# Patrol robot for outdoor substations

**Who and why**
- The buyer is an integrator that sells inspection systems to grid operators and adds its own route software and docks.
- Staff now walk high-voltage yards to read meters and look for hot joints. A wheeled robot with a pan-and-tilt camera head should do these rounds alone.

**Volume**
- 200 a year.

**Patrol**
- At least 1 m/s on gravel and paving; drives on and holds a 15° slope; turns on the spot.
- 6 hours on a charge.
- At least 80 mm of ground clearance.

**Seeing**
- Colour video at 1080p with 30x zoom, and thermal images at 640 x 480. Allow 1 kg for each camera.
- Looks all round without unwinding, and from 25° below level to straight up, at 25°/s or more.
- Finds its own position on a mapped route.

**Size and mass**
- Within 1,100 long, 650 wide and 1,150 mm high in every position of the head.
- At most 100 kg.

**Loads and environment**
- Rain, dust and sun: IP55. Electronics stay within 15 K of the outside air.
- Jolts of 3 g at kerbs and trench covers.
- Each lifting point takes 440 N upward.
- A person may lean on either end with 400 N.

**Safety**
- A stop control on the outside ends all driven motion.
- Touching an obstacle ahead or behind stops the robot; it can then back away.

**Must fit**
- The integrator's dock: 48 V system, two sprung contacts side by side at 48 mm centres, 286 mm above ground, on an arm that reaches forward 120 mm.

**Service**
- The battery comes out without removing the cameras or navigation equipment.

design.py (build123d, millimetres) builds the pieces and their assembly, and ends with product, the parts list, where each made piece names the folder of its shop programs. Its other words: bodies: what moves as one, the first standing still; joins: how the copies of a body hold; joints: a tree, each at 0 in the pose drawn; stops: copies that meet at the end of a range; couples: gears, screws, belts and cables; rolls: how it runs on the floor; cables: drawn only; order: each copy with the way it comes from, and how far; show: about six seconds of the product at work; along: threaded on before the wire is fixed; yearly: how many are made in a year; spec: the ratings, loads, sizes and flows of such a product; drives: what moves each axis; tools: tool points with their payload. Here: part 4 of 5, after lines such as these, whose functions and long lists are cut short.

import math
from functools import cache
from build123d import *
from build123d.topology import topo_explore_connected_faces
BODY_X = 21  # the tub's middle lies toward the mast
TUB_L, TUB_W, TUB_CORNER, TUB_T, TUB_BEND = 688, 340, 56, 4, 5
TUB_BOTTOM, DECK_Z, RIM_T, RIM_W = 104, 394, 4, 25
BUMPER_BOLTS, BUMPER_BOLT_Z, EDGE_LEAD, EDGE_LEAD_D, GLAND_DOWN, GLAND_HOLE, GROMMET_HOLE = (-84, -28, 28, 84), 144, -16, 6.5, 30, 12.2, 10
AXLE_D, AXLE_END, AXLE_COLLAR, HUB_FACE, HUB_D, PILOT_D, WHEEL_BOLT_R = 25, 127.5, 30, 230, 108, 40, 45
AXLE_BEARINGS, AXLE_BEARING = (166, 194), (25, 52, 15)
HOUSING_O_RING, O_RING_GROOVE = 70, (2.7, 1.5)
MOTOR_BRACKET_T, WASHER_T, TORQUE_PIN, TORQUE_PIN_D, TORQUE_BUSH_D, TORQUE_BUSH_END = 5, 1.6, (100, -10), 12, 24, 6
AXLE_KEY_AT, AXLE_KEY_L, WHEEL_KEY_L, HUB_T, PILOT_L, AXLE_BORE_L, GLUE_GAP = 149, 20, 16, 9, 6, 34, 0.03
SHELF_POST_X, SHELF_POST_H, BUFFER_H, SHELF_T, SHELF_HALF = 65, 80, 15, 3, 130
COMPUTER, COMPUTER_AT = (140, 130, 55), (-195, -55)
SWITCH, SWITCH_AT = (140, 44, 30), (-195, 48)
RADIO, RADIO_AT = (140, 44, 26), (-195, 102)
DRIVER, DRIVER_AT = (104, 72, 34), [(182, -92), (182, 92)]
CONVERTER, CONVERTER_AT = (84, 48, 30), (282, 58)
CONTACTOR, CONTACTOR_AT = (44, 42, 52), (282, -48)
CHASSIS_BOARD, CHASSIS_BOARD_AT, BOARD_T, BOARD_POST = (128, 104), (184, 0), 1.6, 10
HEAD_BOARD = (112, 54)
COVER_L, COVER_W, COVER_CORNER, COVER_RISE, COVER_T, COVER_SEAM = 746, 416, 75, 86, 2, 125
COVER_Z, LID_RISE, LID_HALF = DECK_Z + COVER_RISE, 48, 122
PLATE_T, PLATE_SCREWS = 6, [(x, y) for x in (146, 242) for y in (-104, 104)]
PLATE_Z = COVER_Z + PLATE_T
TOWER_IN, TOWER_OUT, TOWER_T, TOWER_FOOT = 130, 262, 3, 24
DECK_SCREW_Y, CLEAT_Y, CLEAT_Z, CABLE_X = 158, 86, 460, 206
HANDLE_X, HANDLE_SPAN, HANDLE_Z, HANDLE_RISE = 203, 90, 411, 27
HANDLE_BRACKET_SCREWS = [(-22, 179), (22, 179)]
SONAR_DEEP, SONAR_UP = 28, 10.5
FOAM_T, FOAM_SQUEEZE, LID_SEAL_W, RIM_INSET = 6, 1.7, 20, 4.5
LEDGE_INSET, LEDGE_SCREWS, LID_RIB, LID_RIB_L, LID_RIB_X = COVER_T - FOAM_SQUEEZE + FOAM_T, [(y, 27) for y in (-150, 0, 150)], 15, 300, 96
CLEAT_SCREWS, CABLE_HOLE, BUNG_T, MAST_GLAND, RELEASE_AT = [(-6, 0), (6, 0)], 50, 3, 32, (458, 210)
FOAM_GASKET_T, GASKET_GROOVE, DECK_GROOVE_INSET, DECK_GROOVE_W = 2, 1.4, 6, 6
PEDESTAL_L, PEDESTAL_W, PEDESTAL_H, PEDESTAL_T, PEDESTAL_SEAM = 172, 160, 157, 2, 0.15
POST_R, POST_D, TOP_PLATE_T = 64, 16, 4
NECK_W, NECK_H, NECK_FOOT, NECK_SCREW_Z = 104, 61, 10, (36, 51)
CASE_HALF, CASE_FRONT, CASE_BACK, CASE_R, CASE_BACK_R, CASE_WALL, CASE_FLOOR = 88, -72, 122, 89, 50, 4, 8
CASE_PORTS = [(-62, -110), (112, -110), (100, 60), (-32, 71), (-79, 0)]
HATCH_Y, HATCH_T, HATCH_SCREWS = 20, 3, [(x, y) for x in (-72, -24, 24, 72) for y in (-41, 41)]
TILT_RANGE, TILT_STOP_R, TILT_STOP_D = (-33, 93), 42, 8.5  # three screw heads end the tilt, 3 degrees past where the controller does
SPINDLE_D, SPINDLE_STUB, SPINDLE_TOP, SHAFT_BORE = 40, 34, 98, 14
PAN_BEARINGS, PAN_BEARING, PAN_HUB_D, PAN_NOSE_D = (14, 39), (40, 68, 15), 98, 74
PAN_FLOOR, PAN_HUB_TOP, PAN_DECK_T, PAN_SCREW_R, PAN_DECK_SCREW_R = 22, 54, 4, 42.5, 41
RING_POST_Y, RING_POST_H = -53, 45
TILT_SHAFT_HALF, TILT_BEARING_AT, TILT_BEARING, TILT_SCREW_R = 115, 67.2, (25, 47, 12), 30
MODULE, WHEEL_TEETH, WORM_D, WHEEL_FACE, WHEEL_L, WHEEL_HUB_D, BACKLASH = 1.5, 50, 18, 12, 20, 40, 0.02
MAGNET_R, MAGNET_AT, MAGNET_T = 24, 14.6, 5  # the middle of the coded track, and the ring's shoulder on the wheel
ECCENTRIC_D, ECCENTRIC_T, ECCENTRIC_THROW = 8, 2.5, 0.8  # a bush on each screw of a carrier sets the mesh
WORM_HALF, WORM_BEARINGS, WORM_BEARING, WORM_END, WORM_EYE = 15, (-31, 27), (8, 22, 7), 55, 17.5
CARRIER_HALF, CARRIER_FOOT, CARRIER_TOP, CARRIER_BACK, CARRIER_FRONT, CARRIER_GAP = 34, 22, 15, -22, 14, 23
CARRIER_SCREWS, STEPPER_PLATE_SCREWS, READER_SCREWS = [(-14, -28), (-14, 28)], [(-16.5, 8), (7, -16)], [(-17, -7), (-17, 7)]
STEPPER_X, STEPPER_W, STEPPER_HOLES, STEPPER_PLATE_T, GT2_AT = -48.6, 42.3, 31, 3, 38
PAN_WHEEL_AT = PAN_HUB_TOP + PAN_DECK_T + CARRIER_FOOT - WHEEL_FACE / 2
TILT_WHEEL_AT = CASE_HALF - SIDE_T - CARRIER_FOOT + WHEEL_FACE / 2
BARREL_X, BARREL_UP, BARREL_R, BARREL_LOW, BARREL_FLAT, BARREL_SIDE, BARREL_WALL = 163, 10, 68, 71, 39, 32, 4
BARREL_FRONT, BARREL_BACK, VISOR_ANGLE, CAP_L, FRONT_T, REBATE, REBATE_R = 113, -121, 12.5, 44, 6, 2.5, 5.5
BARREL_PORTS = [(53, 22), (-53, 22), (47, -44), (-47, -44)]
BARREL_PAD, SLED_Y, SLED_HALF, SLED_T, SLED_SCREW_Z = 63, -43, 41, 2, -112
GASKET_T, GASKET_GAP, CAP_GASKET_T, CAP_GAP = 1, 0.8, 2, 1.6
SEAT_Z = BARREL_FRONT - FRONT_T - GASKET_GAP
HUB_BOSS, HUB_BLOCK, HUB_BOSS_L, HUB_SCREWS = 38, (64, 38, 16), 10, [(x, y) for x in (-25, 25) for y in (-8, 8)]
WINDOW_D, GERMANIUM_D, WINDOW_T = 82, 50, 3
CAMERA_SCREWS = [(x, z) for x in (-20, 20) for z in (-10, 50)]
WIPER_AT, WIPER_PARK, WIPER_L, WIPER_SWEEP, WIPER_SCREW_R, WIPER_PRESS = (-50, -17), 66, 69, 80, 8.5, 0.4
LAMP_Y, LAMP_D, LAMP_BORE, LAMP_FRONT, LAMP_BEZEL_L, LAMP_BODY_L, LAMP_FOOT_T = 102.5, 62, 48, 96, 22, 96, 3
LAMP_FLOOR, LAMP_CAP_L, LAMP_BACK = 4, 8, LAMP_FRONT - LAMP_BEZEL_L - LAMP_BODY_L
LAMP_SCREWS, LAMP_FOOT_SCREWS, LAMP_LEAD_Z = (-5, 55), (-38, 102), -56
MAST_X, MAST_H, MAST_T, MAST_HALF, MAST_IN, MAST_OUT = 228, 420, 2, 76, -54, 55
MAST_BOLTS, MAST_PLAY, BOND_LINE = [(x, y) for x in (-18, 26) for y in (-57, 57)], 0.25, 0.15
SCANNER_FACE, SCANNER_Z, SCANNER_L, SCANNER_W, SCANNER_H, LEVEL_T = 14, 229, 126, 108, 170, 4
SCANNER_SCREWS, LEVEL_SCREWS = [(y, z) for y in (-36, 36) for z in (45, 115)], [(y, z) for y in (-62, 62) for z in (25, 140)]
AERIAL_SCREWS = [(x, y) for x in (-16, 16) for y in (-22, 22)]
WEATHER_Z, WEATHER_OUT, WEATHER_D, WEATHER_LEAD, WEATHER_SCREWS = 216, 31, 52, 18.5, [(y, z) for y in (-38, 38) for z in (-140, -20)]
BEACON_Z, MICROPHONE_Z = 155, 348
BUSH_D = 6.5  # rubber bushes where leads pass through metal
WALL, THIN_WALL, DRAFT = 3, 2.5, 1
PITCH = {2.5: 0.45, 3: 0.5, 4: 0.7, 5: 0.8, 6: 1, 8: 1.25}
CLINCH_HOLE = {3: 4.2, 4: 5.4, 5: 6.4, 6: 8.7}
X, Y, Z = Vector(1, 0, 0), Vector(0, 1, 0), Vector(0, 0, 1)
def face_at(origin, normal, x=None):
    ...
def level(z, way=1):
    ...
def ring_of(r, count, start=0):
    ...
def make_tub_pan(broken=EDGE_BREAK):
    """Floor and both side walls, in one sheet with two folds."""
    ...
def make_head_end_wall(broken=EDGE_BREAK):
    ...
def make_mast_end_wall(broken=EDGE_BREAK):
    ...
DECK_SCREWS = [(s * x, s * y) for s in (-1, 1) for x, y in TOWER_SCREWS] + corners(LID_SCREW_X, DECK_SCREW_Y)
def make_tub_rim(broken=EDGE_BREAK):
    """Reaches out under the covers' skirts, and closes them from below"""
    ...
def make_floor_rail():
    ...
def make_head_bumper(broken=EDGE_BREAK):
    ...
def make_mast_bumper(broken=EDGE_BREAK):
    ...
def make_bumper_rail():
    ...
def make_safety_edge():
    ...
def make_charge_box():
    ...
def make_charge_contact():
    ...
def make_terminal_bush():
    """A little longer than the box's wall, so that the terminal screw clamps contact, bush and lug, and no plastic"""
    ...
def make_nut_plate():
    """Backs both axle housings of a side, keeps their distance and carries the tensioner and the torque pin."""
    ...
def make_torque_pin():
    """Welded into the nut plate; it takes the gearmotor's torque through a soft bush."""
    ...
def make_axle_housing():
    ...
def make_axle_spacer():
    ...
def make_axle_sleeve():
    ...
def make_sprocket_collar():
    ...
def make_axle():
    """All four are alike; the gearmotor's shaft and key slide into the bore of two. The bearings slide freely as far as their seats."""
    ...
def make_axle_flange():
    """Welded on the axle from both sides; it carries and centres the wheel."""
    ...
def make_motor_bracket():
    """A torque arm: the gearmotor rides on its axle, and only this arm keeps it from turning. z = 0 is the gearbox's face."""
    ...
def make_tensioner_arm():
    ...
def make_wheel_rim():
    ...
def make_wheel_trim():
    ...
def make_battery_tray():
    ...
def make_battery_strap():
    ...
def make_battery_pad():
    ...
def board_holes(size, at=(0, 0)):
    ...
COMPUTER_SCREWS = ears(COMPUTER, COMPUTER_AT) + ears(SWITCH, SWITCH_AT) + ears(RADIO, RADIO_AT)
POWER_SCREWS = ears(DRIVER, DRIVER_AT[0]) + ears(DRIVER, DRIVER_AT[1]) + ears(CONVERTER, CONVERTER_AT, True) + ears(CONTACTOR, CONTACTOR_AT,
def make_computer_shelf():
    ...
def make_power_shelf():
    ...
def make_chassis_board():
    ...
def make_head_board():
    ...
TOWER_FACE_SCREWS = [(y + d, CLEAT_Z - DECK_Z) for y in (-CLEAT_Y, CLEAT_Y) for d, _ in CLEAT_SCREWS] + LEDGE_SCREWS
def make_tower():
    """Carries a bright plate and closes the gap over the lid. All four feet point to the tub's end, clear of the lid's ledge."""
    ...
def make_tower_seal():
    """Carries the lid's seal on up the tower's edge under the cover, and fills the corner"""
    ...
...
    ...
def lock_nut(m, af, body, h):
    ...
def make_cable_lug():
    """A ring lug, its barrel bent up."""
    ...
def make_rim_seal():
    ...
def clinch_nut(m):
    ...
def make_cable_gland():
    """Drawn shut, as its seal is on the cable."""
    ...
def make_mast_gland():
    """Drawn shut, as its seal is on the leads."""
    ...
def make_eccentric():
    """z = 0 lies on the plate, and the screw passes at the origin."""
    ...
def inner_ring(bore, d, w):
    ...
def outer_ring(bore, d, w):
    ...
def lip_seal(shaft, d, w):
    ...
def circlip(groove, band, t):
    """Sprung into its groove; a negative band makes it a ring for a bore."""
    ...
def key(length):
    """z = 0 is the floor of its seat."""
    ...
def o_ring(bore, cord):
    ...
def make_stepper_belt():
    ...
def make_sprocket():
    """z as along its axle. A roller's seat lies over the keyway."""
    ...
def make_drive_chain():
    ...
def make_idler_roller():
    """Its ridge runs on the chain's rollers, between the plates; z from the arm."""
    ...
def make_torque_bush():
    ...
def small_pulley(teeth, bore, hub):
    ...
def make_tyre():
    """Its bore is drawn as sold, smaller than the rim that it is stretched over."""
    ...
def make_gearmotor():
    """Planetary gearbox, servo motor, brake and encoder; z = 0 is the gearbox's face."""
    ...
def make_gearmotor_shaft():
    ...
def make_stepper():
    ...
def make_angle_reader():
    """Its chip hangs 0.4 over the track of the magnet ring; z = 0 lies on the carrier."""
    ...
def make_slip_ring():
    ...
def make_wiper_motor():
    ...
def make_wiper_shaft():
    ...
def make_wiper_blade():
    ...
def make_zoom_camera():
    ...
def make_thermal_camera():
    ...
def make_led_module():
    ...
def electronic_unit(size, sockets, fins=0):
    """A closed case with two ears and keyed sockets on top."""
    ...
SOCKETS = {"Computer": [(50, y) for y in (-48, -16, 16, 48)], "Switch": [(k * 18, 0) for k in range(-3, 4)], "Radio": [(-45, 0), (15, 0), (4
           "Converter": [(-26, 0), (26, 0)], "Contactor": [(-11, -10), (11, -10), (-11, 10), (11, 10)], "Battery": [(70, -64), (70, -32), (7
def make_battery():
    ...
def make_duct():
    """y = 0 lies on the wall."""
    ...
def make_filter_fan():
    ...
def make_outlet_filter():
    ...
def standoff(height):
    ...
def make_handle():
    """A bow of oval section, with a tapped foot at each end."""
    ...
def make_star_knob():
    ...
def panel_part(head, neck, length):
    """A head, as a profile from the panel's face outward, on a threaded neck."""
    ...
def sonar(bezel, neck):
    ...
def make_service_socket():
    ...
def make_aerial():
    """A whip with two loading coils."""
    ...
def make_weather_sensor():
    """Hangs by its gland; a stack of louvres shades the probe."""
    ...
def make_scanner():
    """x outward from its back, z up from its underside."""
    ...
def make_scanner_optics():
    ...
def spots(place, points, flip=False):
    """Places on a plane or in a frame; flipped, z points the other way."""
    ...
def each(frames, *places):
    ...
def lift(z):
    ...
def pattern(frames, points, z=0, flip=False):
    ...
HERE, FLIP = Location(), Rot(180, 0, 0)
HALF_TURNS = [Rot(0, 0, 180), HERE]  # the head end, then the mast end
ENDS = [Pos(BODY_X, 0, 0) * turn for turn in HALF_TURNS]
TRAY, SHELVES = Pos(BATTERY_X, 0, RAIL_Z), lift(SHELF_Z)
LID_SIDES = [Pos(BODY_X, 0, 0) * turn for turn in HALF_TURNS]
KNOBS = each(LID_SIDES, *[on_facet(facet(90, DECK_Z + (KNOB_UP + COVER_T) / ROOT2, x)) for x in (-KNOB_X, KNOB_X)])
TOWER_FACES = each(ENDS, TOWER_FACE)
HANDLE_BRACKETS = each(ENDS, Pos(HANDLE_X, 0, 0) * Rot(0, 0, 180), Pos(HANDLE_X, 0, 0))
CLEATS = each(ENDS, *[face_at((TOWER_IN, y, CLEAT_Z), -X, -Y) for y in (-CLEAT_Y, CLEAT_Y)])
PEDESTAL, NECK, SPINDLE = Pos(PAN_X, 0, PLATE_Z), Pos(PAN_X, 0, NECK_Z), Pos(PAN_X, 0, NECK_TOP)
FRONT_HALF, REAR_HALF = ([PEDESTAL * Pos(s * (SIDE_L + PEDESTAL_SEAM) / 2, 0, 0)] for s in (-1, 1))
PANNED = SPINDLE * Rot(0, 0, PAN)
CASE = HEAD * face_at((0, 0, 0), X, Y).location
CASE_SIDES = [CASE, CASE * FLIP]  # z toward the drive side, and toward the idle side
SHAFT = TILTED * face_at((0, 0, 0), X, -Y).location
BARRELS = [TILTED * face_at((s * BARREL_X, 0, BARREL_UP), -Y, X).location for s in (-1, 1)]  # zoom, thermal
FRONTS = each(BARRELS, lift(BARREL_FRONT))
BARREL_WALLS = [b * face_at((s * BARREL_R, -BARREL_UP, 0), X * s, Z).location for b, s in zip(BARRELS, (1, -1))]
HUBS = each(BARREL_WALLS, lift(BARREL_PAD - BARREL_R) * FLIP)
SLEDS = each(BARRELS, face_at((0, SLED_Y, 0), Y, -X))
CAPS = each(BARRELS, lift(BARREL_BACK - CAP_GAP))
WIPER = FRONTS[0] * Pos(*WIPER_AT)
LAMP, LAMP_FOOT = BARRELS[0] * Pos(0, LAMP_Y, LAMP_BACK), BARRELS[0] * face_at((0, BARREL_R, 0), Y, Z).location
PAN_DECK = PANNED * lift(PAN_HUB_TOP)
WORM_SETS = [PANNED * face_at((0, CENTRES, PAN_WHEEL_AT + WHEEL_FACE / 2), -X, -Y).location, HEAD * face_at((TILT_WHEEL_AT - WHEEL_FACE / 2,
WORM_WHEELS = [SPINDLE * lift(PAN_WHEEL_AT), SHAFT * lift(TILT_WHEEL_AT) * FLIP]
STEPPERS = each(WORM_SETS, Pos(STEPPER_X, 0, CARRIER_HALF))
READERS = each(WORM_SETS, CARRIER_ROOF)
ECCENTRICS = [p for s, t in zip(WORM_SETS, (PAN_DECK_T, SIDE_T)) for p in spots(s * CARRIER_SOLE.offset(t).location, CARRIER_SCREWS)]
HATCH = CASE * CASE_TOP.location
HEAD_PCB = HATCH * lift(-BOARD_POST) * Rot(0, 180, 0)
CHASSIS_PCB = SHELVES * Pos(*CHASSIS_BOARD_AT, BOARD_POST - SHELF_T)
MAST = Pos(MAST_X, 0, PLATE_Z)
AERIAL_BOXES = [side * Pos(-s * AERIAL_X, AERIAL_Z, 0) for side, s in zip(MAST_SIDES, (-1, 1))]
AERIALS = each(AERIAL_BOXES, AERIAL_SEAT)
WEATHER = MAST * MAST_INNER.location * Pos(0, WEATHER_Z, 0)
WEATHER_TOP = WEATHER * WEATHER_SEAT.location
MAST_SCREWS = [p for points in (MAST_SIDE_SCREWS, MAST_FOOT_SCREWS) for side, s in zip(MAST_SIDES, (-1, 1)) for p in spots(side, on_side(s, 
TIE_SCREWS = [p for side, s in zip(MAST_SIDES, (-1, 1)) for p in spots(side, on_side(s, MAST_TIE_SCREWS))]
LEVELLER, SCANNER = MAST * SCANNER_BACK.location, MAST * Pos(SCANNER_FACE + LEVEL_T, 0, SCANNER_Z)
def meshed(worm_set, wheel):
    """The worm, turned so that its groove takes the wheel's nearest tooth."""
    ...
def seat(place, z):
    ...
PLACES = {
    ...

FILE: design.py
    "Unit nut": pattern([SHELVES], COMPUTER_SCREWS + POWER_SCREWS, -SHELF_T, True),
    "Computer": spots(SHELVES, [COMPUTER_AT]), "Ethernet switch": spots(SHELVES, [SWITCH_AT]), "Radio": spots(SHELVES, [RADIO_AT]), "Servo driver": spots(SHELVES, DRIVER_AT),
    "Converter": [SHELVES * Pos(*CONVERTER_AT) * Rot(0, 0, 90)], "Contactor": [SHELVES * Pos(*CONTACTOR_AT) * Rot(0, 0, 90)],
    "Chassis board": [CHASSIS_PCB], "Head board": [HEAD_PCB],
    "Board standoff": pattern([CHASSIS_PCB], board_holes(CHASSIS_BOARD), -BOARD_POST), "Hatch stud": pattern([HEAD_PCB], board_holes(HEAD_BOARD), -BOARD_POST - HATCH_T),
    "Hatch standoff": pattern([HEAD_PCB], board_holes(HEAD_BOARD), -BOARD_POST),
    "Board screw": pattern([CHASSIS_PCB], board_holes(CHASSIS_BOARD), BOARD_T) + pattern([HEAD_PCB], board_holes(HEAD_BOARD), BOARD_T),

    "Tower": ENDS, "Tower nut": pattern(ENDS, PLATE_SCREWS, COVER_Z - COVER_T - TOWER_T, True), "Cleat": CLEATS, "Cleat screw": pattern(CLEATS, CLEAT_SCREWS, 2),
    "Tower face nut": pattern(TOWER_FACES, TOWER_FACE_SCREWS, -TOWER_T, True), "Lid ledge": TOWER_FACES, "Ledge screw": pattern(TOWER_FACES, LEDGE_SCREWS, COVER_T),
    "Tower seal": each(TOWER_FACES, lift(-FOAM_T), Rot(0, 180, 0)), "Deck screw": pattern(ENDS[1:], DECK_SCREWS, DECK_Z + TOWER_T),
    "Head cover": ENDS[:1], "Mast cover": ENDS[1:], "Release button": [ENDS[1] * RELEASE_FACET], "Release button nut": [ENDS[1] * RELEASE_FACET * lift(-COVER_T) * FLIP],
    "Sonar cup": each(ENDS, *SONARS), "Cover sonar": each(each(ENDS, *SONARS), face_at((-SONAR_DEEP, 0, SONAR_UP), X, Y)),
    "Handle": each(ENDS, *HANDLES), "Handle screw": pattern(each(ENDS, *HANDLES), [(-HANDLE_SPAN / 2, 0), (HANDLE_SPAN / 2, 0)], -COVER_T - TOWER_T, True),
    "Handle bracket": HANDLE_BRACKETS, "Handle bracket nut": pattern(HANDLE_BRACKETS, HANDLE_BRACKET_SCREWS, DECK_Z + TOWER_T), "Handle bracket screw": pattern(HANDLE_BRACKETS, HANDLE_BRACKET_SCREWS, DECK_Z - RIM_T, True),
    "Lid rib": each(ENDS, face_at((LID_RIB_X, 0, DECK_Z + LID_RISE - COVER_T), -Y, -X)),
    "Lid": ENDS[1:], "Lid seal": TOWER_FACES, "Lid bracket": LID_SIDES, "Lid nut": each(KNOBS, lift(-COVER_T - TOWER_T) * FLIP), "Star knob": KNOBS,
    "Pedestal plate": [ENDS[0] * lift(COVER_Z)], "Mast plate": [ENDS[1] * lift(COVER_Z)], "Plate screw": pattern(ENDS, PLATE_SCREWS, PLATE_Z),
    "Deck gasket": each(ENDS, lift(COVER_Z + GASKET_GROOVE - FOAM_GASKET_T)), "Pedestal bung": [PEDESTAL * lift(-BUNG_T)], "Mast gland": [MAST], "Mast gland nut": [ENDS[1] * Pos(CABLE_X, 0, COVER_Z) * FLIP],

    "Post": spots(PEDESTAL, ring_of(POST_R, 4)), "Post screw": pattern([PEDESTAL], ring_of(POST_R, 4), -PLATE_T, True),
    "Pedestal front": [PEDESTAL], "Pedestal back": [PEDESTAL], "Left skirt": FRONT_HALF, "Right skirt": FRONT_HALF, "Left wing": FRONT_HALF, "Right wing": FRONT_HALF,
    "Rear skirt": each(REAR_HALF, *HALF_TURNS), "Rear wing": each(REAR_HALF, *HALF_TURNS),
    "Pedestal sonar": each([PEDESTAL], *EYES), "Top plate": [PEDESTAL * lift(PEDESTAL_H)],
    "Neck": [NECK], "Neck screw": pattern([NECK], ring_of(POST_R, 4), NECK_FOOT), "Spindle screw": spots(NECK * NECK_SIDE.offset(-NECK_SCREW_HEAD[1]).location, [(0, z) for z in NECK_SCREW_Z]),

    "Spindle": [SPINDLE], "Pan hub": [PANNED], "Pan seal": [PANNED * lift(3)], "Pan spacer": [PANNED * lift(PAN_BEARINGS[0] + PAN_BEARING[2])], "Pan sleeve": [SPINDLE * lift(PAN_BEARINGS[0] + PAN_BEARING[2])],
    "Pan bearing outer": each([PANNED], *map(lift, PAN_BEARINGS)), "Pan bearing inner": each([SPINDLE], *map(lift, PAN_BEARINGS)), "Spindle circlip": [SPINDLE * lift(PAN_HUB_TOP)],
    "Pan deck": [PAN_DECK], "Pan deck screw": pattern([PAN_DECK], ring_of(PAN_DECK_SCREW_R, 4, 45), PAN_DECK_T), "Pan hub screw": pattern([PANNED], ring_of(PAN_SCREW_R, 4), PAN_FLOOR - CASE_FLOOR, True),
    "Slip ring": [SPINDLE * lift(SPINDLE_TOP)], "Slip ring rotor": [PANNED * lift(SPINDLE_TOP)], "Slip ring screw": pattern([SPINDLE], [(0, -9.5), (0, 9.5)], SPINDLE_TOP + 2),
    "Slip ring post": [PAN_DECK * Pos(0, RING_POST_Y, PAN_DECK_T)], "Slip ring arm": [PAN_DECK * lift(PAN_DECK_T + RING_POST_H)], "Slip ring arm screw": [PAN_DECK * Pos(0, RING_POST_Y, PAN_DECK_T + RING_POST_H + COVER_T)],

    "Worm wheel": WORM_WHEELS, "Magnet ring": each(WORM_WHEELS, lift(MAGNET_AT)), "Wheel key": [seat(SPINDLE, PAN_WHEEL_AT + WHEEL_L / 2), seat(SHAFT, TILT_KEYS[2][0])],
    "Head circlip": [SPINDLE * lift(PAN_WHEEL_AT + WHEEL_L)] + each([SHAFT], lift(TILT_WHEEL_AT - WHEEL_L - 1.2), lift(TILT_BEARING_AT - 1.2), lift(-TILT_BEARING_AT)),
    "Worm": [meshed(*pair) for pair in zip(WORM_SETS, WORM_WHEELS)], "Worm carrier": WORM_SETS,
    "Worm bearing outer": each(WORM_SETS, *map(lift, WORM_BEARINGS)), "Worm bearing inner": each(WORM_SETS, *map(lift, WORM_BEARINGS)),
    "Eccentric bush": ECCENTRICS, "Carrier screw": each(ECCENTRICS, lift(ECCENTRIC_T)),
    "Stepper plate": each(WORM_SETS, lift(CARRIER_HALF)), "Stepper plate screw": pattern(WORM_SETS, STEPPER_PLATE_SCREWS, CARRIER_HALF + STEPPER_PLATE_T),
    "Stepper": STEPPERS, "Stepper rotor": STEPPERS, "Stepper screw": pattern(WORM_SETS, STEPPER_SCREWS, CARRIER_HALF + STEPPER_PLATE_T),
    "Worm pulley": each(WORM_SETS, lift(GT2_AT)), "Stepper pulley": each(WORM_SETS, Pos(STEPPER_X, 0, GT2_AT)), "Stepper belt": each(WORM_SETS, Pos(STEPPER_X, 0, GT2_AT + 11.5)),
    "Pulley set screw": each(WORM_SETS, face_at((0, 8, GT2_AT + 3.5), Y, X), face_at((STEPPER_X, 6.5, GT2_AT + 3.5), Y, X)),
    "Angle reader": READERS, "Reader screw": pattern(READERS, READER_SCREWS, BOARD_T),

    "Tilt housing": [CASE], "Drive side plate": [CASE * lift(CASE_HALF)], "Idle side plate": [CASE * lift(-CASE_HALF)],
    "Side plate screw": [p for side, s in zip(CASE_SIDES, (1, -1)) for p in pattern([side], [(x, s * y) for x, y in CASE_PORTS], CASE_HALF)],
    "Hatch gasket": [HATCH * lift(-GASKET_GROOVE)], "Hatch": [HATCH], "Hatch screw": pattern([HATCH], HATCH_SCREWS, HATCH_T),
    "Tilt stop": pattern(CASE_SIDES[1:], TILT_STOPS, CASE_HALF) + spots(BARREL_WALLS[0], [(-TILT_STOP_R, 0)]),
    "Tilt bearing housing": CASE_SIDES, "Tilt housing screw": pattern(CASE_SIDES, ring_of(TILT_SCREW_R, 4, 45), CASE_HALF), "Tilt seal": each(CASE_SIDES, lift(CASE_HALF - 0.5) * FLIP),
    "Tilt bearing outer": each(CASE_SIDES, lift(TILT_BEARING_AT)), "Tilt bearing inner": each(CASE_SIDES, lift(TILT_BEARING_AT)),
    "Tilt shaft": [SHAFT], "Barrel key": [seat(SHAFT, z) for z, _ in TILT_KEYS[:2]],

    "Zoom barrel": BARRELS[:1], "Thermal barrel": BARRELS[1:], "Barrel hub": HUBS, "Hub screw": pattern(BARREL_WALLS, HUB_SCREWS),
    "Hub set screw": each(HUBS, face_at((-AXLE_D / 2 - 16, 0, HUB_BLOCK[2] / 2), -X, Y)),
    "Sled": SLEDS, "Sled screw": each(BARRELS, SLED_SCREW), "Sled nut": each(each(BARRELS, SLED_SCREW), lift(-BARREL_WALL - SLED_T) * FLIP),
    "Zoom camera": BARRELS[:1], "Thermal camera": BARRELS[1:], "Camera screw": pattern(SLEDS, CAMERA_SCREWS, 0, True),
    "Zoom front": FRONTS[:1], "Thermal front": FRONTS[1:], "Window": FRONTS[:1], "Thermal ring": FRONTS[1:], "Germanium window": FRONTS[1:],
    "Window heater": [FRONTS[0] * lift(-WINDOW_T), FRONTS[1] * lift(-FRONT_T)], "Front screw": pattern(FRONTS, BARREL_PORTS),
    "Barrel gasket": each(BARRELS, lift(SEAT_Z - 0.1)), "Cap gasket": each(CAPS, lift((CAP_GAP - CAP_GASKET_T) / 2)), "Barrel cap": CAPS, "Cap screw": pattern(CAPS, BARREL_PORTS, -CAP_LIP, True),
    "Vent": pattern(CAPS, [(0, -35)], -CAP_L, True),
    "Wiper motor": [WIPER * lift(-FRONT_T)], "Wiper shaft": [WIPER * Location((0, 0, -FRONT_T), (0, 0, WIPER_PARK))], "Wiper screw": pattern(FRONTS[:1], WIPER_SCREWS, -WIPER_SCREW_HEAD[1]),
    "Wiper O-ring": [WIPER * lift(WIPER_GLAND[1] - FRONT_T - 0.85)], "Wiper arm": [WIPER * Rot(0, 0, WIPER_PARK)], "Wiper blade": [WIPER * Rot(0, 0, WIPER_PARK)],
    "Lamp body": [LAMP], "Lamp cap": [LAMP], "Lamp bezel": [LAMP * lift(LAMP_BODY_L)], "LED module": [LAMP * lift(LAMP_BODY_L + LAMP_FLOOR)], "Lamp glass": [LAMP * lift(LAMP_BODY_L + LAMP_BEZEL_L - 4)],
    "Lamp foot": [LAMP_FOOT], "Lamp screw": pattern([LAMP_FOOT], [(z, 0) for z in LAMP_SCREWS], 0, True), "Lamp foot screw": pattern([LAMP_FOOT], [(z, 0) for z in LAMP_FOOT_SCREWS], LAMP_FOOT_T),

    "Mast foot": [MAST], "Mast bolt": pattern([MAST], MAST_BOLTS, -PLATE_T, True), "Mast nut": pattern([MAST], MAST_BOLTS, TOWER_T), "Mast shell": [MAST], "Mast front": [MAST], "Scanner bracket": [MAST],
    "Tie screw": TIE_SCREWS, "Tie mount": each(TIE_SCREWS, lift(-MAST_T) * FLIP),
    "Mast screw": MAST_SCREWS, "Mast side nut": each(MAST_SCREWS[:4], lift(-SCANNER_NUTS_IN) * FLIP) + each(MAST_SCREWS[4:], lift(-MAST_NUTS_IN) * FLIP), "Levelling nut": pattern([LEVELLER], LEVEL_SCREWS, -TOWER_T, True),
    "Aerial box nut": pattern(AERIAL_BOXES, AERIAL_SCREWS, -MAST_T, True), "Weather nut": pattern([WEATHER], WEATHER_SCREWS, -MAST_T, True),
    "Levelling plate": [LEVELLER], "Scanner": [SCANNER], "Scanner optics": [SCANNER], "Scanner screw": pattern([LEVELLER], SCANNER_SCREWS, 0, True), "Levelling screw": pattern([LEVELLER], LEVEL_SCREWS, LEVEL_T),
    "Aerial box": AERIAL_BOXES, "Aerial box screw": pattern(AERIAL_BOXES, AERIAL_SCREWS, THIN_WALL), "Aerial": AERIALS,
    "Weather bracket": [WEATHER], "Weather screw": pattern([WEATHER], WEATHER_SCREWS, WALL), "Weather sensor": [WEATHER_TOP],
    "Cable bush": [LAMP_FOOT * Pos(LAMP_LEAD_Z, 0), LAMP * lift(-LAMP_CAP_L) * FLIP, WEATHER * Pos(0, WEATHER_LEAD, -MAST_T) * FLIP] + pattern(AERIAL_BOXES, [(0, -10)], -MAST_T, True),
    "Microphone": [MAST * MAST_INNER.location * Pos(0, MICROPHONE_Z)], "Beacon": [MAST * MAST_OUTER.location * Pos(0, BEACON_Z)],
    "Panel nut M12": each(AERIALS, lift(-THIN_WALL) * FLIP) + [WEATHER_TOP * lift(WALL), MAST * MAST_INNER.location * Pos(0, MICROPHONE_Z, -MAST_T) * FLIP],
}

# name: standard, thread, length
SCREWS = {
    "Bumper screw": ("ISO4762", 6, 12), "Terminal screw": ("ISO10642", 4, 16), "Contact screw": ("ISO10642", 4, 12), "Charge box screw": ("ISO4762", 4, 8), "Socket screw": ("ISO7380", 3, 6), "Housing screw": ("ISO4762", 6, 20),
    "Tensioner screw": ("ISO7380", 5, 10), "Idler screw": ("ISO10642", 5, 12), "Gearbox screw": ("ISO10642", 5, 12), "Bracket screw": ("ISO4762", 6, 12), "Wheel bolt": ("ISO4017", 8, 20), "Trim screw": ("ISO4762", 4, 12),
    "Tray screw": ("ISO10642", 4, 12), "Strap screw": ("ISO4762", 5, 8), "Shelf screw": ("ISO10642", 4, 8), "Unit screw": ("ISO4762", 4, 8), "Board screw": ("ISO7380", 3, 5),
    "Cleat screw": ("ISO7380", 4, 8), "Ledge screw": ("ISO7380", 4, 8), "Deck screw": ("ISO7380", 5, 10), "Handle screw": ("ISO7380", 5, 10), "Handle bracket screw": ("ISO7380", 5, 10),
    "Plate screw": ("ISO10642", 5, 16), "Post screw": ("ISO10642", 6, 16),
    "Neck screw": ("ISO4762", 6, 30), "Spindle screw": ("ISO4762", 5, 35), "Pan deck screw": ("ISO4762", 4, 12), "Pan hub screw": ("ISO7380", 5, 16), "Slip ring screw": ("ISO4762", 2.5, 6), "Slip ring arm screw": ("ISO7380", 4, 8),
    "Carrier screw": ("ISO7380", 5, 16), "Stepper plate screw": ("ISO7380", 4, 8), "Stepper screw": ("ISO7380", 3, 6), "Pulley set screw": ("ISO4026", 4, 4), "Reader screw": ("ISO7380", 3, 6),
    "Side plate screw": ("ISO10642", 4, 12), "Hatch screw": ("ISO10642", 4, 8), "Tilt housing screw": ("ISO10642", 4, 16), "Hub screw": ("ISO10642", 4, 16), "Hub set screw": ("ISO4026", 6, 16),
    "Sled screw": ("ISO10642", 4, 8), "Camera screw": ("ISO7380", 3, 6), "Front screw": ("ISO7380", 4, 12), "Cap screw": ("ISO4762", 4, 16), "Wiper screw": ("ISO4762", 2.5, 8), "Lamp screw": ("ISO10642", 4, 10),
    "Lamp foot screw": ("ISO7380", 4, 10), "Mast bolt": ("ISO10642", 5, 16), "Mast screw": ("ISO7380", 5, 8), "Scanner screw": ("ISO10642", 5, 12), "Levelling screw": ("ISO7380", 5, 10),
    "Aerial box screw": ("ISO4762", 3, 6), "Weather screw": ("ISO7380", 4, 8), "Tie screw": ("ISO7380", 5, 8), "Tilt stop": ("ISO4762", 5, 6), "Fan screw": ("ISO7380", 4, 16), "Outlet screw": ("ISO7380", 4, 12)}


def copies(name, piece=None):
    piece = screw(*SCREWS[name]) if piece is None else piece
    return [place * piece for place in PLACES[name]]


if __name__ == "__main__":
    assembly = Compound(children=[
        *copies("Tub pan", make_tub_pan()),  # Tub pan
        *copies("Head end wall", make_head_end_wall()),  # Head end wall
        *copies("Mast end wall", make_mast_end_wall()),  # Mast end wall
        *copies("Tub rim", make_tub_rim()),  # Tub rim
        *copies("Deck nut", clinch_nut(5)),  # Deck nut
        *copies("Rim seal", make_rim_seal()),  # Rim seal
        *copies("Floor rail", make_floor_rail()),  # Floor rail
        *copies("Head bumper", make_head_bumper()),  # Head bumper
        *copies("Mast bumper", make_mast_bumper()),  # Mast bumper
        *copies("Bumper rail", make_bumper_rail()),  # Bumper rail
        *copies("Safety edge", make_safety_edge()),  # Safety edge
        *copies("Bumper nut", clinch_nut(6)),  # Bumper nut
        *copies("Bumper screw"),  # Bumper screw
        *copies("Cable gland", make_cable_gland()),  # Cable gland
        *copies("Gland nut", nut(12, 15, 4)),  # Gland nut
        *copies("Grommet", revolved((2, -TUB_T - 3), (4.5, -TUB_T - 3), (5.8, -TUB_T - 1), (5.8, -TUB_T), (GROMMET_HOLE / 2, -TUB_T), (GROMMET_HOLE / 2, 0), (7, 0), (7, 2.5), (2, 2.5))),  # Grommet
        *copies("Charge box", make_charge_box()),  # Charge box
        *copies("Charge contact", make_charge_contact()),  # Charge contact
        *copies("Terminal screw"),  # Terminal screw
        *copies("Terminal bush", make_terminal_bush()),  # Terminal bush
        *copies("Cable lug", make_cable_lug()),  # Cable lug
        *copies("Contact screw"),  # Contact screw
        *copies("Contact nut", lock_nut(4, 7, 3.2, 5)),  # Contact nut
        *copies("Charge box screw"),  # Charge box screw
        *copies("Stop button", panel_part([(14.75, 0), (14.75, 11), (12, 12), (12, 20), (0, 20)], 22, 47)),  # Stop button
        *copies("Stop button head", revolved((0, 20), (15, 20), (15, 38, 4), (0, 39))),  # Stop button head
        *copies("Push button", panel_part([(11, 0), (11, 2, 1), (7.5, 2), (7.5, 1), (0, 1.5)], 16, 28)),  # Push button
        *copies("Charging socket", panel_part([(25, 0), (25, 4, 1.5), (16, 5), (16, 15, 3), (0, 16)], 22, 24)),  # Charging socket
        *copies("Panel nut M22", nut(22, 27, 4)),  # Panel nut M22
        *copies("Panel nut M16", nut(16, 19, 3)),  # Panel nut M16
        *copies("Service socket", make_service_socket()),  # Service socket
        *copies("Socket screw"),  # Socket screw
        *copies("Filter fan", make_filter_fan()),  # Filter fan
        *copies("Fan screw"),  # Fan screw
        *copies("Outlet filter", make_outlet_filter()),  # Outlet filter
        *copies("Outlet screw"),  # Outlet screw
        *copies("Cable duct", make_duct()),  # Cable duct
        *copies("Nut plate", make_nut_plate()),  # Nut plate
        *copies("Torque pin", make_torque_pin()),  # Torque pin
        *copies("Axle housing", make_axle_housing()),  # Axle housing
        *copies("Housing O-ring", o_ring(HOUSING_O_RING, 2)),  # Housing O-ring
        *copies("Housing screw"),  # Housing screw
        *copies("Axle bearing outer", outer_ring(*AXLE_BEARING)),  # Axle bearing outer
        *copies("Axle bearing inner", inner_ring(*AXLE_BEARING)),  # Axle bearing inner
        *copies("Axle spacer", make_axle_spacer()),  # Axle spacer
        *copies("Housing circlip", circlip(55, -4.7, 2)),  # Housing circlip
        *copies("Axle seal", lip_seal(AXLE_COLLAR, 47, 7)),  # Axle seal
        *copies("Axle", make_axle()),  # Axle
        *copies("Axle flange", make_axle_flange()),  # Axle flange
        *copies("Axle sleeve", make_axle_sleeve()),  # Axle sleeve
        *copies("Sprocket collar", make_sprocket_collar()),  # Sprocket collar
        *copies("Axle key", key(AXLE_KEY_L)),  # Axle key
        *copies("Sprocket", make_sprocket()),  # Sprocket
        *copies("Axle circlip", circlip(23.9, 3, 1.2)),  # Axle circlip
        *copies("Drive chain", make_drive_chain()),  # Drive chain
        *copies("Tensioner arm", make_tensioner_arm()),  # Tensioner arm
        *copies("Tensioner screw"),  # Tensioner screw
        *copies("Idler stud", revolved((2.5, 0), (8, 0), (8, 8.5), (6, 8.5), (6, 26), (8, 26), (8, 27), (0, 27), (0, 10), (2.5, 10))),  # Idler stud
        *copies("Idler roller", make_idler_roller()),  # Idler roller
        *copies("Idler screw"),  # Idler screw
        *copies("Motor bracket", make_motor_bracket()),  # Motor bracket
        *copies("Gearmotor", make_gearmotor()),  # Gearmotor
        *copies("Gearmotor shaft", make_gearmotor_shaft()),  # Gearmotor shaft
        *copies("Gearbox screw"),  # Gearbox screw
        *copies("Torque bush", make_torque_bush()),  # Torque bush
        *copies("Bracket washer", tube(6.4, 18, 0, WASHER_T)),  # Bracket washer
        *copies("Bracket screw"),  # Bracket screw
        *copies("Wheel rim", make_wheel_rim()),  # Wheel rim
        *copies("Tyre", make_tyre()),  # Tyre
        *copies("Wheel trim", make_wheel_trim()),  # Wheel trim
        *copies("Wheel bolt"),  # Wheel bolt
        *copies("Trim screw"),  # Trim screw
        *copies("Battery tray", make_battery_tray()),  # Battery tray
        *copies("Tray screw"),  # Tray screw
        *copies("Strap nut", clinch_nut(5)),  # Strap nut
        *copies("Battery", make_battery()),  # Battery
        *copies("Battery pad", make_battery_pad()),  # Battery pad
        *copies("Battery strap", make_battery_strap()),  # Battery strap
        *copies("Strap screw"),  # Strap screw
        *copies("Shelf post", standoff(SHELF_POST_H)),  # Shelf post
        *copies("Shelf buffer", revolved((0, -10), (2, -10), (2, 0), (7.5, 0), (7.5, BUFFER_H), (2, BUFFER_H), (2, BUFFER_H - 6), (0, BUFFER_H - 6))),  # Shelf buffer
        *copies("Shelf screw"),  # Shelf screw
        *copies("Computer shelf", make_computer_shelf()),  # Computer shelf
        *copies("Power shelf", make_power_shelf()),  # Power shelf
        *copies("Unit screw"),  # Unit screw
        *copies("Unit nut", clinch_nut(4)),  # Unit nut
        *copies("Computer", electronic_unit(COMPUTER, SOCKETS["Computer"], 13)),  # Computer
        *copies("Ethernet switch", electronic_unit(SWITCH, SOCKETS["Switch"])),  # Ethernet switch
        *copies("Radio", electronic_unit(RADIO, SOCKETS["Radio"])),  # Radio
        *copies("Servo driver", electronic_unit(DRIVER, SOCKETS["Driver"])),  # Servo driver
        *copies("Converter", electronic_unit(CONVERTER, SOCKETS["Converter"])),  # Converter
        *copies("Contactor", electronic_unit(CONTACTOR, SOCKETS["Contactor"])),  # Contactor
        *copies("Chassis board", make_chassis_board()),  # Chassis board
        *copies("Head board", make_head_board()),  # Head board
        *copies("Board standoff", tube(3, CLINCH_HOLE[3], 0, BOARD_POST)),  # Board standoff
        *copies("Hatch stud", tube(0, 3, 0, 8)),  # Hatch stud
        *copies("Hatch standoff", nut(3, 5.5, BOARD_POST)),  # Hatch standoff
        *copies("Board screw"),  # Board screw
        *copies("Tower", make_tower()),  # Tower
        *copies("Tower nut", clinch_nut(5)),  # Tower nut
        *copies("Tower seal", make_tower_seal()),  # Tower seal
        *copies("Cleat", make_cleat()),  # Cleat
        *copies("Cleat screw"),  # Cleat screw
        *copies("Tower face nut", clinch_nut(4)),  # Tower face nut
        *copies("Lid ledge", make_lid_ledge()),  # Lid ledge
        *copies("Ledge screw"),  # Ledge screw
        *copies("Deck screw"),  # Deck screw
        *copies("Head cover", make_head_cover()),  # Head cover
        *copies("Mast cover", make_mast_cover()),  # Mast cover
        *copies("Release button", panel_part([(8, 0), (8, 0.8), (5, 1.2), (5, 0.6), (0, 1.2)], 12, 18)),  # Release button
        *copies("Release button nut", nut(12, 15, 3)),  # Release button nut
        *copies("Sonar cup", make_sonar_cup()),  # Sonar cup
        *copies("Cover sonar", sonar(19, 16)),  # Cover sonar
        *copies("Handle", make_handle()),  # Handle
        *copies("Handle screw"),  # Handle screw
        *copies("Handle bracket", make_handle_bracket()),  # Handle bracket
        *copies("Handle bracket nut", clinch_nut(5)),  # Handle bracket nut
        *copies("Handle bracket screw"),  # Handle bracket screw
        *copies("Lid rib", make_lid_rib()),  # Lid rib
        *copies("Lid", make_lid()),  # Lid
        *copies("Lid seal", make_lid_seal()),  # Lid seal
        *copies("Lid bracket", make_lid_bracket()),  # Lid bracket
        *copies("Lid nut", clinch_nut(6)),  # Lid nut
        *copies("Star knob", make_star_knob()),  # Star knob
        *copies("Pedestal plate", make_pedestal_plate()),  # Pedestal plate
        *copies("Mast plate", make_mast_plate()),  # Mast plate
        *copies("Plate screw"),  # Plate screw
        *copies("Deck gasket", make_deck_gasket()),  # Deck gasket
        *copies("Pedestal bung", make_pedestal_bung()),  # Pedestal bung
        *copies("Mast gland", make_mast_gland()),  # Mast gland
        *copies("Mast gland nut", nut(MAST_GLAND, 41, 7)),  # Mast gland nut
        *copies("Post", make_post()),  # Post
        *copies("Post screw"),  # Post screw
        *copies("Pedestal front", make_pedestal_front()),  # Pedestal front
        *copies("Pedestal back", make_pedestal_back()),  # Pedestal back
        *copies("Left skirt", make_left_skirt()),  # Left skirt
        *copies("Right skirt", make_right_skirt()),  # Right skirt
        *copies("Left wing", make_left_wing()),  # Left wing
        *copies("Right wing", make_right_wing()),  # Right wing
        *copies("Rear skirt", make_rear_skirt()),  # Rear skirt
        *copies("Rear wing", make_rear_wing()),  # Rear wing
        *copies("Pedestal sonar", sonar(28, 22)),  # Pedestal sonar
        *copies("Top plate", make_top_plate()),  # Top plate
        *copies("Neck", make_neck()),  # Neck
        *copies("Neck screw"),  # Neck screw
        *copies("Spindle screw"),  # Spindle screw
        *copies("Spindle", make_spindle()),  # Spindle
        *copies("Pan hub", make_pan_hub()),  # Pan hub
        *copies("Pan seal", lip_seal(45, 62, 8)),  # Pan seal
        *copies("Pan spacer", make_pan_spacer()),  # Pan spacer
        *copies("Pan sleeve", make_pan_sleeve()),  # Pan sleeve
        *copies("Pan bearing outer", outer_ring(*PAN_BEARING)),  # Pan bearing outer
        *copies("Pan bearing inner", inner_ring(*PAN_BEARING)),  # Pan bearing inner
        *copies("Spindle circlip", circlip(37.5, 4.4, 1.75)),  # Spindle circlip
        *copies("Pan deck", make_pan_deck()),  # Pan deck
        *copies("Pan deck screw"),  # Pan deck screw
        *copies("Pan hub screw"),  # Pan hub screw
        *copies("Slip ring", make_slip_ring()),  # Slip ring
        *copies("Slip ring rotor", tube(0, 7, -15.9, 7)),  # Slip ring rotor
        *copies("Slip ring screw"),  # Slip ring screw
        *copies("Slip ring post", standoff(RING_POST_H)),  # Slip ring post
        *copies("Slip ring arm", make_slip_ring_arm()),  # Slip ring arm
        *copies("Slip ring arm screw"),  # Slip ring arm screw
        *copies("Worm wheel", make_worm_wheel()),  # Worm wheel
        *copies("Magnet ring", tube(WHEEL_HUB_D + 0.05, 4 * MAGNET_R - WHEEL_HUB_D, 0, MAGNET_T)),  # Magnet ring
        *copies("Wheel key", key(WHEEL_KEY_L)),  # Wheel key
        *copies("Head circlip", circlip(23.9, 3, 1.2)),  # Head circlip
        *copies("Worm", make_worm()),  # Worm
        *copies("Worm carrier", make_worm_carrier()),  # Worm carrier
        *copies("Worm bearing outer", outer_ring(*WORM_BEARING)),  # Worm bearing outer
        *copies("Worm bearing inner", inner_ring(*WORM_BEARING)),  # Worm bearing inner
        *copies("Eccentric bush", make_eccentric()),  # Eccentric bush
        *copies("Carrier screw"),  # Carrier screw
        *copies("Stepper plate", make_stepper_plate()),  # Stepper plate
        *copies("Stepper plate screw"),  # Stepper plate screw
        *copies("Stepper", make_stepper()),  # Stepper
        *copies("Stepper rotor", revolved((0, -35.9), (2.5, -35.9), (2.5, -30.8), (11, -30.8), (11, -9.2), (2.5, -9.2), (2.5, 24), (0, 24))),  # Stepper rotor
        *copies("Stepper screw"),  # Stepper screw
        *copies("Worm pulley", small_pulley(40, 8, 18)),  # Worm pulley
        *copies("Stepper pulley", small_pulley(20, 5, 16)),  # Stepper pulley
        *copies("Stepper belt", make_stepper_belt()),  # Stepper belt
        *copies("Pulley set screw"),  # Pulley set screw
        *copies("Angle reader", make_angle_reader()),  # Angle reader
        *copies("Reader screw"),  # Reader screw
        *copies("Tilt housing", make_tilt_housing()),  # Tilt housing
        *copies("Drive side plate", make_drive_side_plate()),  # Drive side plate
        *copies("Idle side plate", make_idle_side_plate()),  # Idle side plate
        *copies("Side plate screw"),  # Side plate screw
        *copies("Hatch gasket", make_hatch_gasket()),  # Hatch gasket
        *copies("Hatch", make_hatch()),  # Hatch
        *copies("Hatch screw"),  # Hatch screw
        *copies("Tilt stop"),  # Tilt stop
        *copies("Tilt bearing housing", make_tilt_bearing_housing()),  # Tilt bearing housing
        *copies("Tilt housing screw"),  # Tilt housing screw
        *copies("Tilt seal", lip_seal(AXLE_D, 40, 7)),  # Tilt seal
        *copies("Tilt bearing outer", outer_ring(*TILT_BEARING)),  # Tilt bearing outer
        *copies("Tilt bearing inner", inner_ring(*TILT_BEARING)),  # Tilt bearing inner
        *copies("Tilt shaft", make_tilt_shaft()),  # Tilt shaft
        *copies("Barrel key", key(AXLE_KEY_L)),  # Barrel key
        *copies("Zoom barrel", make_zoom_barrel()),  # Zoom barrel
        *copies("Thermal barrel", make_thermal_barrel()),  # Thermal barrel
        *copies("Barrel hub", make_barrel_hub()),  # Barrel hub
        *copies("Hub screw"),  # Hub screw
        *copies("Hub set screw"),  # Hub set screw
        *copies("Sled", make_sled()),  # Sled
        *copies("Sled screw"),  # Sled screw
        *copies("Sled nut", clinch_nut(4)),  # Sled nut
        *copies("Zoom camera", make_zoom_camera()),  # Zoom camera
        *copies("Thermal camera", make_thermal_camera()),  # Thermal camera
        *copies("Camera screw"),  # Camera screw
        *copies("Zoom front", make_zoom_front()),  # Zoom front
        *copies("Thermal front", make_thermal_front()),  # Thermal front
        *copies("Window", tube(0, WINDOW_D, -WINDOW_T, 0)),  # Window
        *copies("Thermal ring", make_thermal_ring()),  # Thermal ring
        *copies("Germanium window", tube(0, GERMANIUM_D, -1 - WINDOW_T, -1)),  # Germanium window
        *copies("Window heater", tube(64, 73, -0.3, 0)),  # Window heater
        *copies("Front screw"),  # Front screw
        *copies("Barrel gasket", make_barrel_gasket()),  # Barrel gasket
        *copies("Cap gasket", make_cap_gasket()),  # Cap gasket
        *copies("Barrel cap", make_barrel_cap()),  # Barrel cap
        *copies("Cap screw"),  # Cap screw
        *copies("Vent", panel_part([(8.5, 0), (8.5, 4, 1.5), (0, 4)], 12, 6)),  # Vent
        *copies("Wiper motor", make_wiper_motor()),  # Wiper motor
        *copies("Wiper shaft", make_wiper_shaft()),  # Wiper shaft
        *copies("Wiper screw"),  # Wiper screw
        *copies("Wiper O-ring", o_ring(4, 1.5)),  # Wiper O-ring
        *copies("Wiper arm", make_wiper_arm()),  # Wiper arm
        *copies("Wiper blade", make_wiper_blade()),  # Wiper blade
        *copies("Lamp body", make_lamp_body()),  # Lamp body
        *copies("Lamp cap", make_lamp_cap()),  # Lamp cap
        *copies("Lamp bezel", make_lamp_bezel()),  # Lamp bezel

        *copies("LED module", make_led_module()),  # LED module
        *copies("Lamp glass", tube(0, 52, 0, 3)),  # Lamp glass
        *copies("Lamp foot", make_lamp_foot()),  # Lamp foot
        *copies("Lamp screw"),  # Lamp screw
        *copies("Lamp foot screw"),  # Lamp foot screw
        *copies("Mast foot", make_mast_foot()),  # Mast foot
        *copies("Mast bolt"),  # Mast bolt
        *copies("Mast nut", lock_nut(5, 8, 4.7, 6.2)),  # Mast nut
        *copies("Mast shell", make_mast_shell()),  # Mast shell
        *copies("Mast front", make_mast_front()),  # Mast front
        *copies("Scanner bracket", make_scanner_bracket()),  # Scanner bracket
        *copies("Mast screw"),  # Mast screw
        *copies("Mast side nut", clinch_nut(5)),  # Mast side nut
        *copies("Tie screw"),  # Tie screw
        *copies("Tie mount", nut(5, 12, 8)),  # Tie mount
        *copies("Levelling nut", clinch_nut(5)),  # Levelling nut
        *copies("Aerial box nut", clinch_nut(3)),  # Aerial box nut
        *copies("Weather nut", clinch_nut(4)),  # Weather nut
        *copies("Levelling plate", make_levelling_plate()),  # Levelling plate
        *copies("Scanner", make_scanner()),  # Scanner
        *copies("Scanner optics", make_scanner_optics()),  # Scanner optics
        *copies("Scanner screw"),  # Scanner screw
        *copies("Levelling screw"),  # Levelling screw
        *copies("Aerial box", make_aerial_box()),  # Aerial box
        *copies("Aerial box screw"),  # Aerial box screw
        *copies("Aerial", make_aerial()),  # Aerial
        *copies("Weather bracket", make_weather_bracket()),  # Weather bracket
        *copies("Weather screw"),  # Weather screw
        *copies("Weather sensor", make_weather_sensor()),  # Weather sensor
        *copies("Cable bush", revolved((2, -8), (BUSH_D / 2, -8), (BUSH_D / 2, 0), (5, 0), (5, 1.5), (2, 1.5))),  # Cable bush
        *copies("Microphone", panel_part([(10, 0), (10, 2), (6, 7, 4), (0, 7.5)], 12, 20)),  # Microphone
        *copies("Beacon", panel_part([(18, 0), (18, 16), (21, 16), (21, 43, 19), (0, 43)], 22, 22)),  # Beacon
        *copies("Panel nut M12", nut(12, 15, 3)),  # Panel nut M12
    ])


# ======== The product
def made(material, finish):
    return {"material": material, "finish": finish}


def bought(name, material, finish, grams, **more):
    return {"bought": name, "material": material, "finish": finish, "grams": grams, **more}


def thread(male, d, pitch, start, end):
    return {"male": male, "d": d, "pitch": pitch, "from": list(start), "to": list(end)}


def tappings(plane, points, m, depth):
    return [thread(False, m, PITCH[m], plane.from_local_coords(p), plane.from_local_coords((*p, -depth))) for p in points]


def necked(name, material, finish, grams, d, length):
    return bought(name, material, finish, grams, threads=[thread(True, d, 1, (0, 0, 0), (0, 0, -length))])


SHEET, BAR, PROFILE, CAST = "aluminium 5052-H32", "aluminium 6061-T6", "aluminium 6063-T6", "aluminium A356"
BLACK, BLUE, IVORY, PALE = "#1c1d20 paint", "#2f5596 paint", "#d6d6cc paint", "#d3d8df paint"
FRONT_SHELL, REAR_SHELL = ["Pedestal front", "Left skirt", "Right skirt", "Left wing", "Right wing"], ["Pedestal back", "Rear skirt", "Rear wing"]
MADE = {
    **dict.fromkeys(["Tub pan", "Head end wall", "Mast end wall", "Tub rim", "Tower", "Lid bracket", "Lid ledge", "Handle bracket", "Mast shell", "Mast front", "Mast foot", "Scanner bracket", "Levelling plate"], made(SHEET, BLACK)),
    **dict.fromkeys(["Head bumper", "Mast bumper", "Bumper rail"], made(SHEET, "#3a3c40 paint")),
    **dict.fromkeys(["Head cover", "Mast cover", "Lid"], made(SHEET, BLUE)),
    **dict.fromkeys(["Battery tray", "Battery strap", "Computer shelf", "Power shelf", "Pan deck", "Stepper plate", "Sled", "Cleat", "Slip ring arm"], made(SHEET, "aluminium")),
    **dict.fromkeys(["Pedestal plate", "Mast plate", "Top plate", "Post", "Axle housing", "Axle spacer", "Pan spacer", "Worm carrier"], made(BAR, "aluminium")),
    **dict.fromkeys(["Pan hub", "Tilt bearing housing", "Barrel hub", "Thermal ring"], made(BAR, "#141517 anodised")),
    **dict.fromkeys(["Drive side plate", "Idle side plate", "Zoom front", "Thermal front", "Lamp bezel", "Lamp cap", "Lamp foot"], made(BAR, IVORY)),
    **dict.fromkeys(["Tilt housing", "Zoom barrel", "Thermal barrel", "Lamp body"], made(PROFILE, IVORY)),
    "Hatch": made(SHEET, IVORY), "Lid rib": made(PROFILE, "aluminium"),
    **dict.fromkeys(["Nut plate", "Tensioner arm", "Motor bracket", "Torque pin", "Axle sleeve", "Sprocket collar", "Pan sleeve"], made("mild steel S235", "zinc steel")),
    **dict.fromkeys(["Spindle", "Tilt shaft"], made("steel C45", "nickel")), **dict.fromkeys(["Axle", "Axle flange"], made("structural steel S355", "nickel")),
    **dict.fromkeys(["Charge box", "Aerial box", "Weather bracket", "Sonar cup"], made("ASA", "#1c1d20 plastic")),
    **dict.fromkeys(FRONT_SHELL + REAR_SHELL, made(SHEET, PALE)),
    **dict.fromkeys(["Barrel gasket", "Cap gasket", "Pedestal bung"], made("rubber EPDM", "black rubber")), **dict.fromkeys(["Battery pad", "Lid seal", "Tower seal", "Hatch gasket", "Deck gasket"], made("foam", "black")),
    **dict.fromkeys(["Chassis board", "Head board"], made("FR4", "green plastic")),
    "Floor rail": made(BAR, BLACK), "Wheel rim": made(CAST, BLACK), "Wheel trim": made("ABS", "#c8c9cb paint"), "Neck": made(CAST, IVORY), "Barrel cap": made("ASA", "#d6d6cc plastic"), "Wiper arm": made("PA12", "#b8b8b4 paint"),
    "Worm": made("steel C45", "steel"), "Worm wheel": made("phosphor bronze", "bronze"), "Charge contact": made("copper", "nickel"), "Terminal bush": made("brass C360", "nickel")}

GEARMOTOR = "brushless servo gearmotor 48 V 400 W 3000 rpm, planetary gearbox 40:1, 40 N m, spring brake 0.6 N m 24 V 7 W, encoder 2500 lines"
STEPPER = "NEMA stepper motor 17, 42 x 40, round shaft 5, 0.42 N m, 1.7 A"
WIPER_MOTOR = "brushed dc motor with planetary gearbox, 22 x 54, 24 V, 90 rpm, 0.25 N m"
SLIP_RING = "capsule slip ring 12.5, 18 ways of 2 A, gold on gold"
SCANNER_NAME = "2D laser scanner, 270 degrees, 20 m, 24 V 10 W, IP67"
IDLER = "polyurethane chain roller 36 x 17 for 08B-1 on ball bearings, its spindle tapped M5"
CLIP_25 = bought("shaft circlip DIN 471 25 x 1.2, groove 23.9 x 1.3", "spring steel", "blackened spring steel", 1.8, flexible=True)
STOP_BUTTON = "emergency stop button 22, head 30, normally closed, 24 V 3 A"
CLINCH_NUTS = {3: ["Aerial box"], 4: ["Unit", "Tower face", "Weather", "Sled"], 5: ["Strap", "Tower", "Deck", "Handle bracket", "Mast side", "Levelling"], 6: ["Bumper", "Lid"]}
BOUGHT = {
    **{name: {"bought": f"{standard} M{m}x{length}", "finish": "black steel" if name == "Trim screw" else "stainless steel"} for name, (standard, m, length) in SCREWS.items()},
    **{f"{name} bearing {ring}": {"bought": f"BEARING {size}"} for name, size in (("Axle", 6205), ("Tilt", 6005), ("Worm", 608)) for ring in ("inner", "outer")},
    "Pan bearing inner": bought("ball bearing 6008-2RS, 40 x 68 x 15", "bearing steel 100Cr6", "steel", 70), "Pan bearing outer": bought("ball bearing 6008-2RS, 40 x 68 x 15", "bearing steel 100Cr6", "steel", 120),
    **{f"{name} nut": {"bought": f"CLINCH M{m}"} for m, names in CLINCH_NUTS.items() for name in names},
    **{name: {"bought": size, "finish": "stainless steel"} for name, size in (("Contact nut", "ISO10511 M4"), ("Mast nut", "ISO7040 M5"))},
    "Bracket washer": bought("large washer ISO 7093 M6, 6.4 x 18 x 1.6", "stainless steel 304", "stainless steel", 2.8),
    "Torque bush": bought("waisted bush 12 x 24 x 17 for a plate of 5, polyurethane rubber 90 Shore A", "rubber", "#c9a227 rubber", 9),
    "Eccentric bush": bought("eccentric spacer M5, hexagon 11 x 2.5, boss 8, throw 0.8", "stainless steel 304", "stainless steel", 2.5),
    "Cable lug": bought("ring lug M4 for 2.5 mm2, bent up", "copper", "tin", 1.5), "Wiper O-ring": {"bought": "ORING 4x1.5"},
    "Hatch standoff": bought("brass pillar M3 x 10, hexagon 5.5, tapped through", "brass", "nickel", 1.8, threads=tappings(level(BOARD_POST), [(0, 0)], 3, BOARD_POST)), "Hatch stud": {"bought": "STUD M3x8"},
    "Cable gland": {"bought": "GLAND M12", "finish": "black plastic"}, "Gland nut": bought("gland lock nut M12 x 1.5", "brass", "nickel", 2.5, threads=[thread(False, 12, 1.5, (0, 0, 0), (0, 0, 4))]),
    "Mast gland": bought("cable gland M32 x 1.5, long thread, with sealing ring and an insert for 7 leads, IP68", "PA6", "black plastic", 36, threads=[thread(True, MAST_GLAND, 1.5, *[(BODY_X + CABLE_X - MAST_X, 0, z) for z in (0, -15)])]),
    "Mast gland nut": bought("gland lock nut M32 x 1.5", "PA6", "black plastic", 5.5, threads=[thread(False, MAST_GLAND, 1.5, (0, 0, 0), (0, 0, 7))]),
    "Filter fan": bought("filter fan 60 x 60 x 25, 24 V 2.4 W, 38 m3/h, with louvres, mat, gasket and finger guard, IP55", "PBT", "black plastic", 110),
    "Outlet filter": bought("outlet filter for a hole of 76, with louvres, mat and gasket, IP55", "ABS", "black plastic", 45),
    "Cable duct": bought("self-adhesive cable trunking 60 x 25 with a clip-on lid, 216 long", "PVC", "grey plastic", 62),
    "Tie mount": bought("screw-on mount for a cable tie, tapped M5", "PA6", "black plastic", 1.2, threads=tappings(level(8), [(0, 0)], 5, 8)),
    "Rim seal": bought("self-adhesive strip of closed-cell EPDM foam, D section 6 x 6, 2.1 m", "foam", "black", 12),
    "Board standoff": {"bought": f"STANDOFF M3x{BOARD_POST}"}, "Housing O-ring": {"bought": f"ORING {HOUSING_O_RING}x2"},
    **{f"Panel nut M{d}": bought(f"panel nut M{d} x 1", "brass", "nickel", grams, threads=[thread(False, d, 1, (0, 0, 0), (0, 0, h))]) for d, h, grams in ((22, 4, 8), (16, 3, 2.8), (12, 3, 2))},
    "Release button nut": bought("panel nut M12 x 1", "brass", "nickel", 2, threads=[thread(False, 12, 1, (0, 0, 0), (0, 0, 3))]),
    "Housing circlip": bought("bore circlip DIN 472 52 x 2, groove 55 x 2.15", "spring steel", "blackened spring steel", 8.8, flexible=True), "Axle circlip": CLIP_25, "Head circlip": CLIP_25,
    "Spindle circlip": bought("shaft circlip DIN 471 40 x 1.75, groove 37.5 x 1.85", "spring steel", "blackened spring steel", 6, flexible=True),
    **{name: bought(f"rotary shaft seal {size}, type A, nbr", "rubber", "black rubber", grams) for name, size, grams in (("Axle seal", "30 x 47 x 7", 16), ("Pan seal", "45 x 62 x 8", 25), ("Tilt seal", "25 x 40 x 7", 12))},
    **{name: bought(f"parallel key DIN6885 A 8 x 7 x {length}, steel C45", "steel C45", "bright steel", 0.4 * length) for name, length in (("Axle key", AXLE_KEY_L), ("Barrel key", AXLE_KEY_L), ("Wheel key", WHEEL_KEY_L))},
    "Sprocket": bought("sprocket 08B-1, 18 teeth, bore 25, keyway 8, hub 50", "steel C45", "blackened steel", 420),
    "Drive chain": bought("roller chain 08B-1 with straight plates, 78 pitches with a connecting link", "steel", "steel", 760),
    "Stepper belt": bought("timing belt round-tooth 2 mm, 6 wide, endless, 158 long, 79 teeth", "rubber", "black rubber", 1.2, flexible=True),
    "Worm pulley": bought("timing pulley GT2, 40 teeth, 6 mm belt, bore 8", "aluminium 6061", "aluminium", 15, threads=[thread(False, 4, 0.7, (0, 4, 3.5), (0, 9, 3.5))]),
    "Stepper pulley": bought("timing pulley GT2, 20 teeth, 6 mm belt, bore 5", "aluminium 6061", "aluminium", 6, threads=[thread(False, 4, 0.7, (0, 2.5, 3.5), (0, 8, 3.5))]),
    "Idler stud": bought(IDLER, "steel", "steel", 30, threads=tappings(level(0, -1), [(0, 0)], 5, 10)), "Idler roller": bought(IDLER, "steel and polyurethane", "#c9a227 plastic", 45),
    "Tyre": bought("puncture-proof tyre 328 x 78, block tread, 100 kg", "rubber NR", "black rubber", 1900),
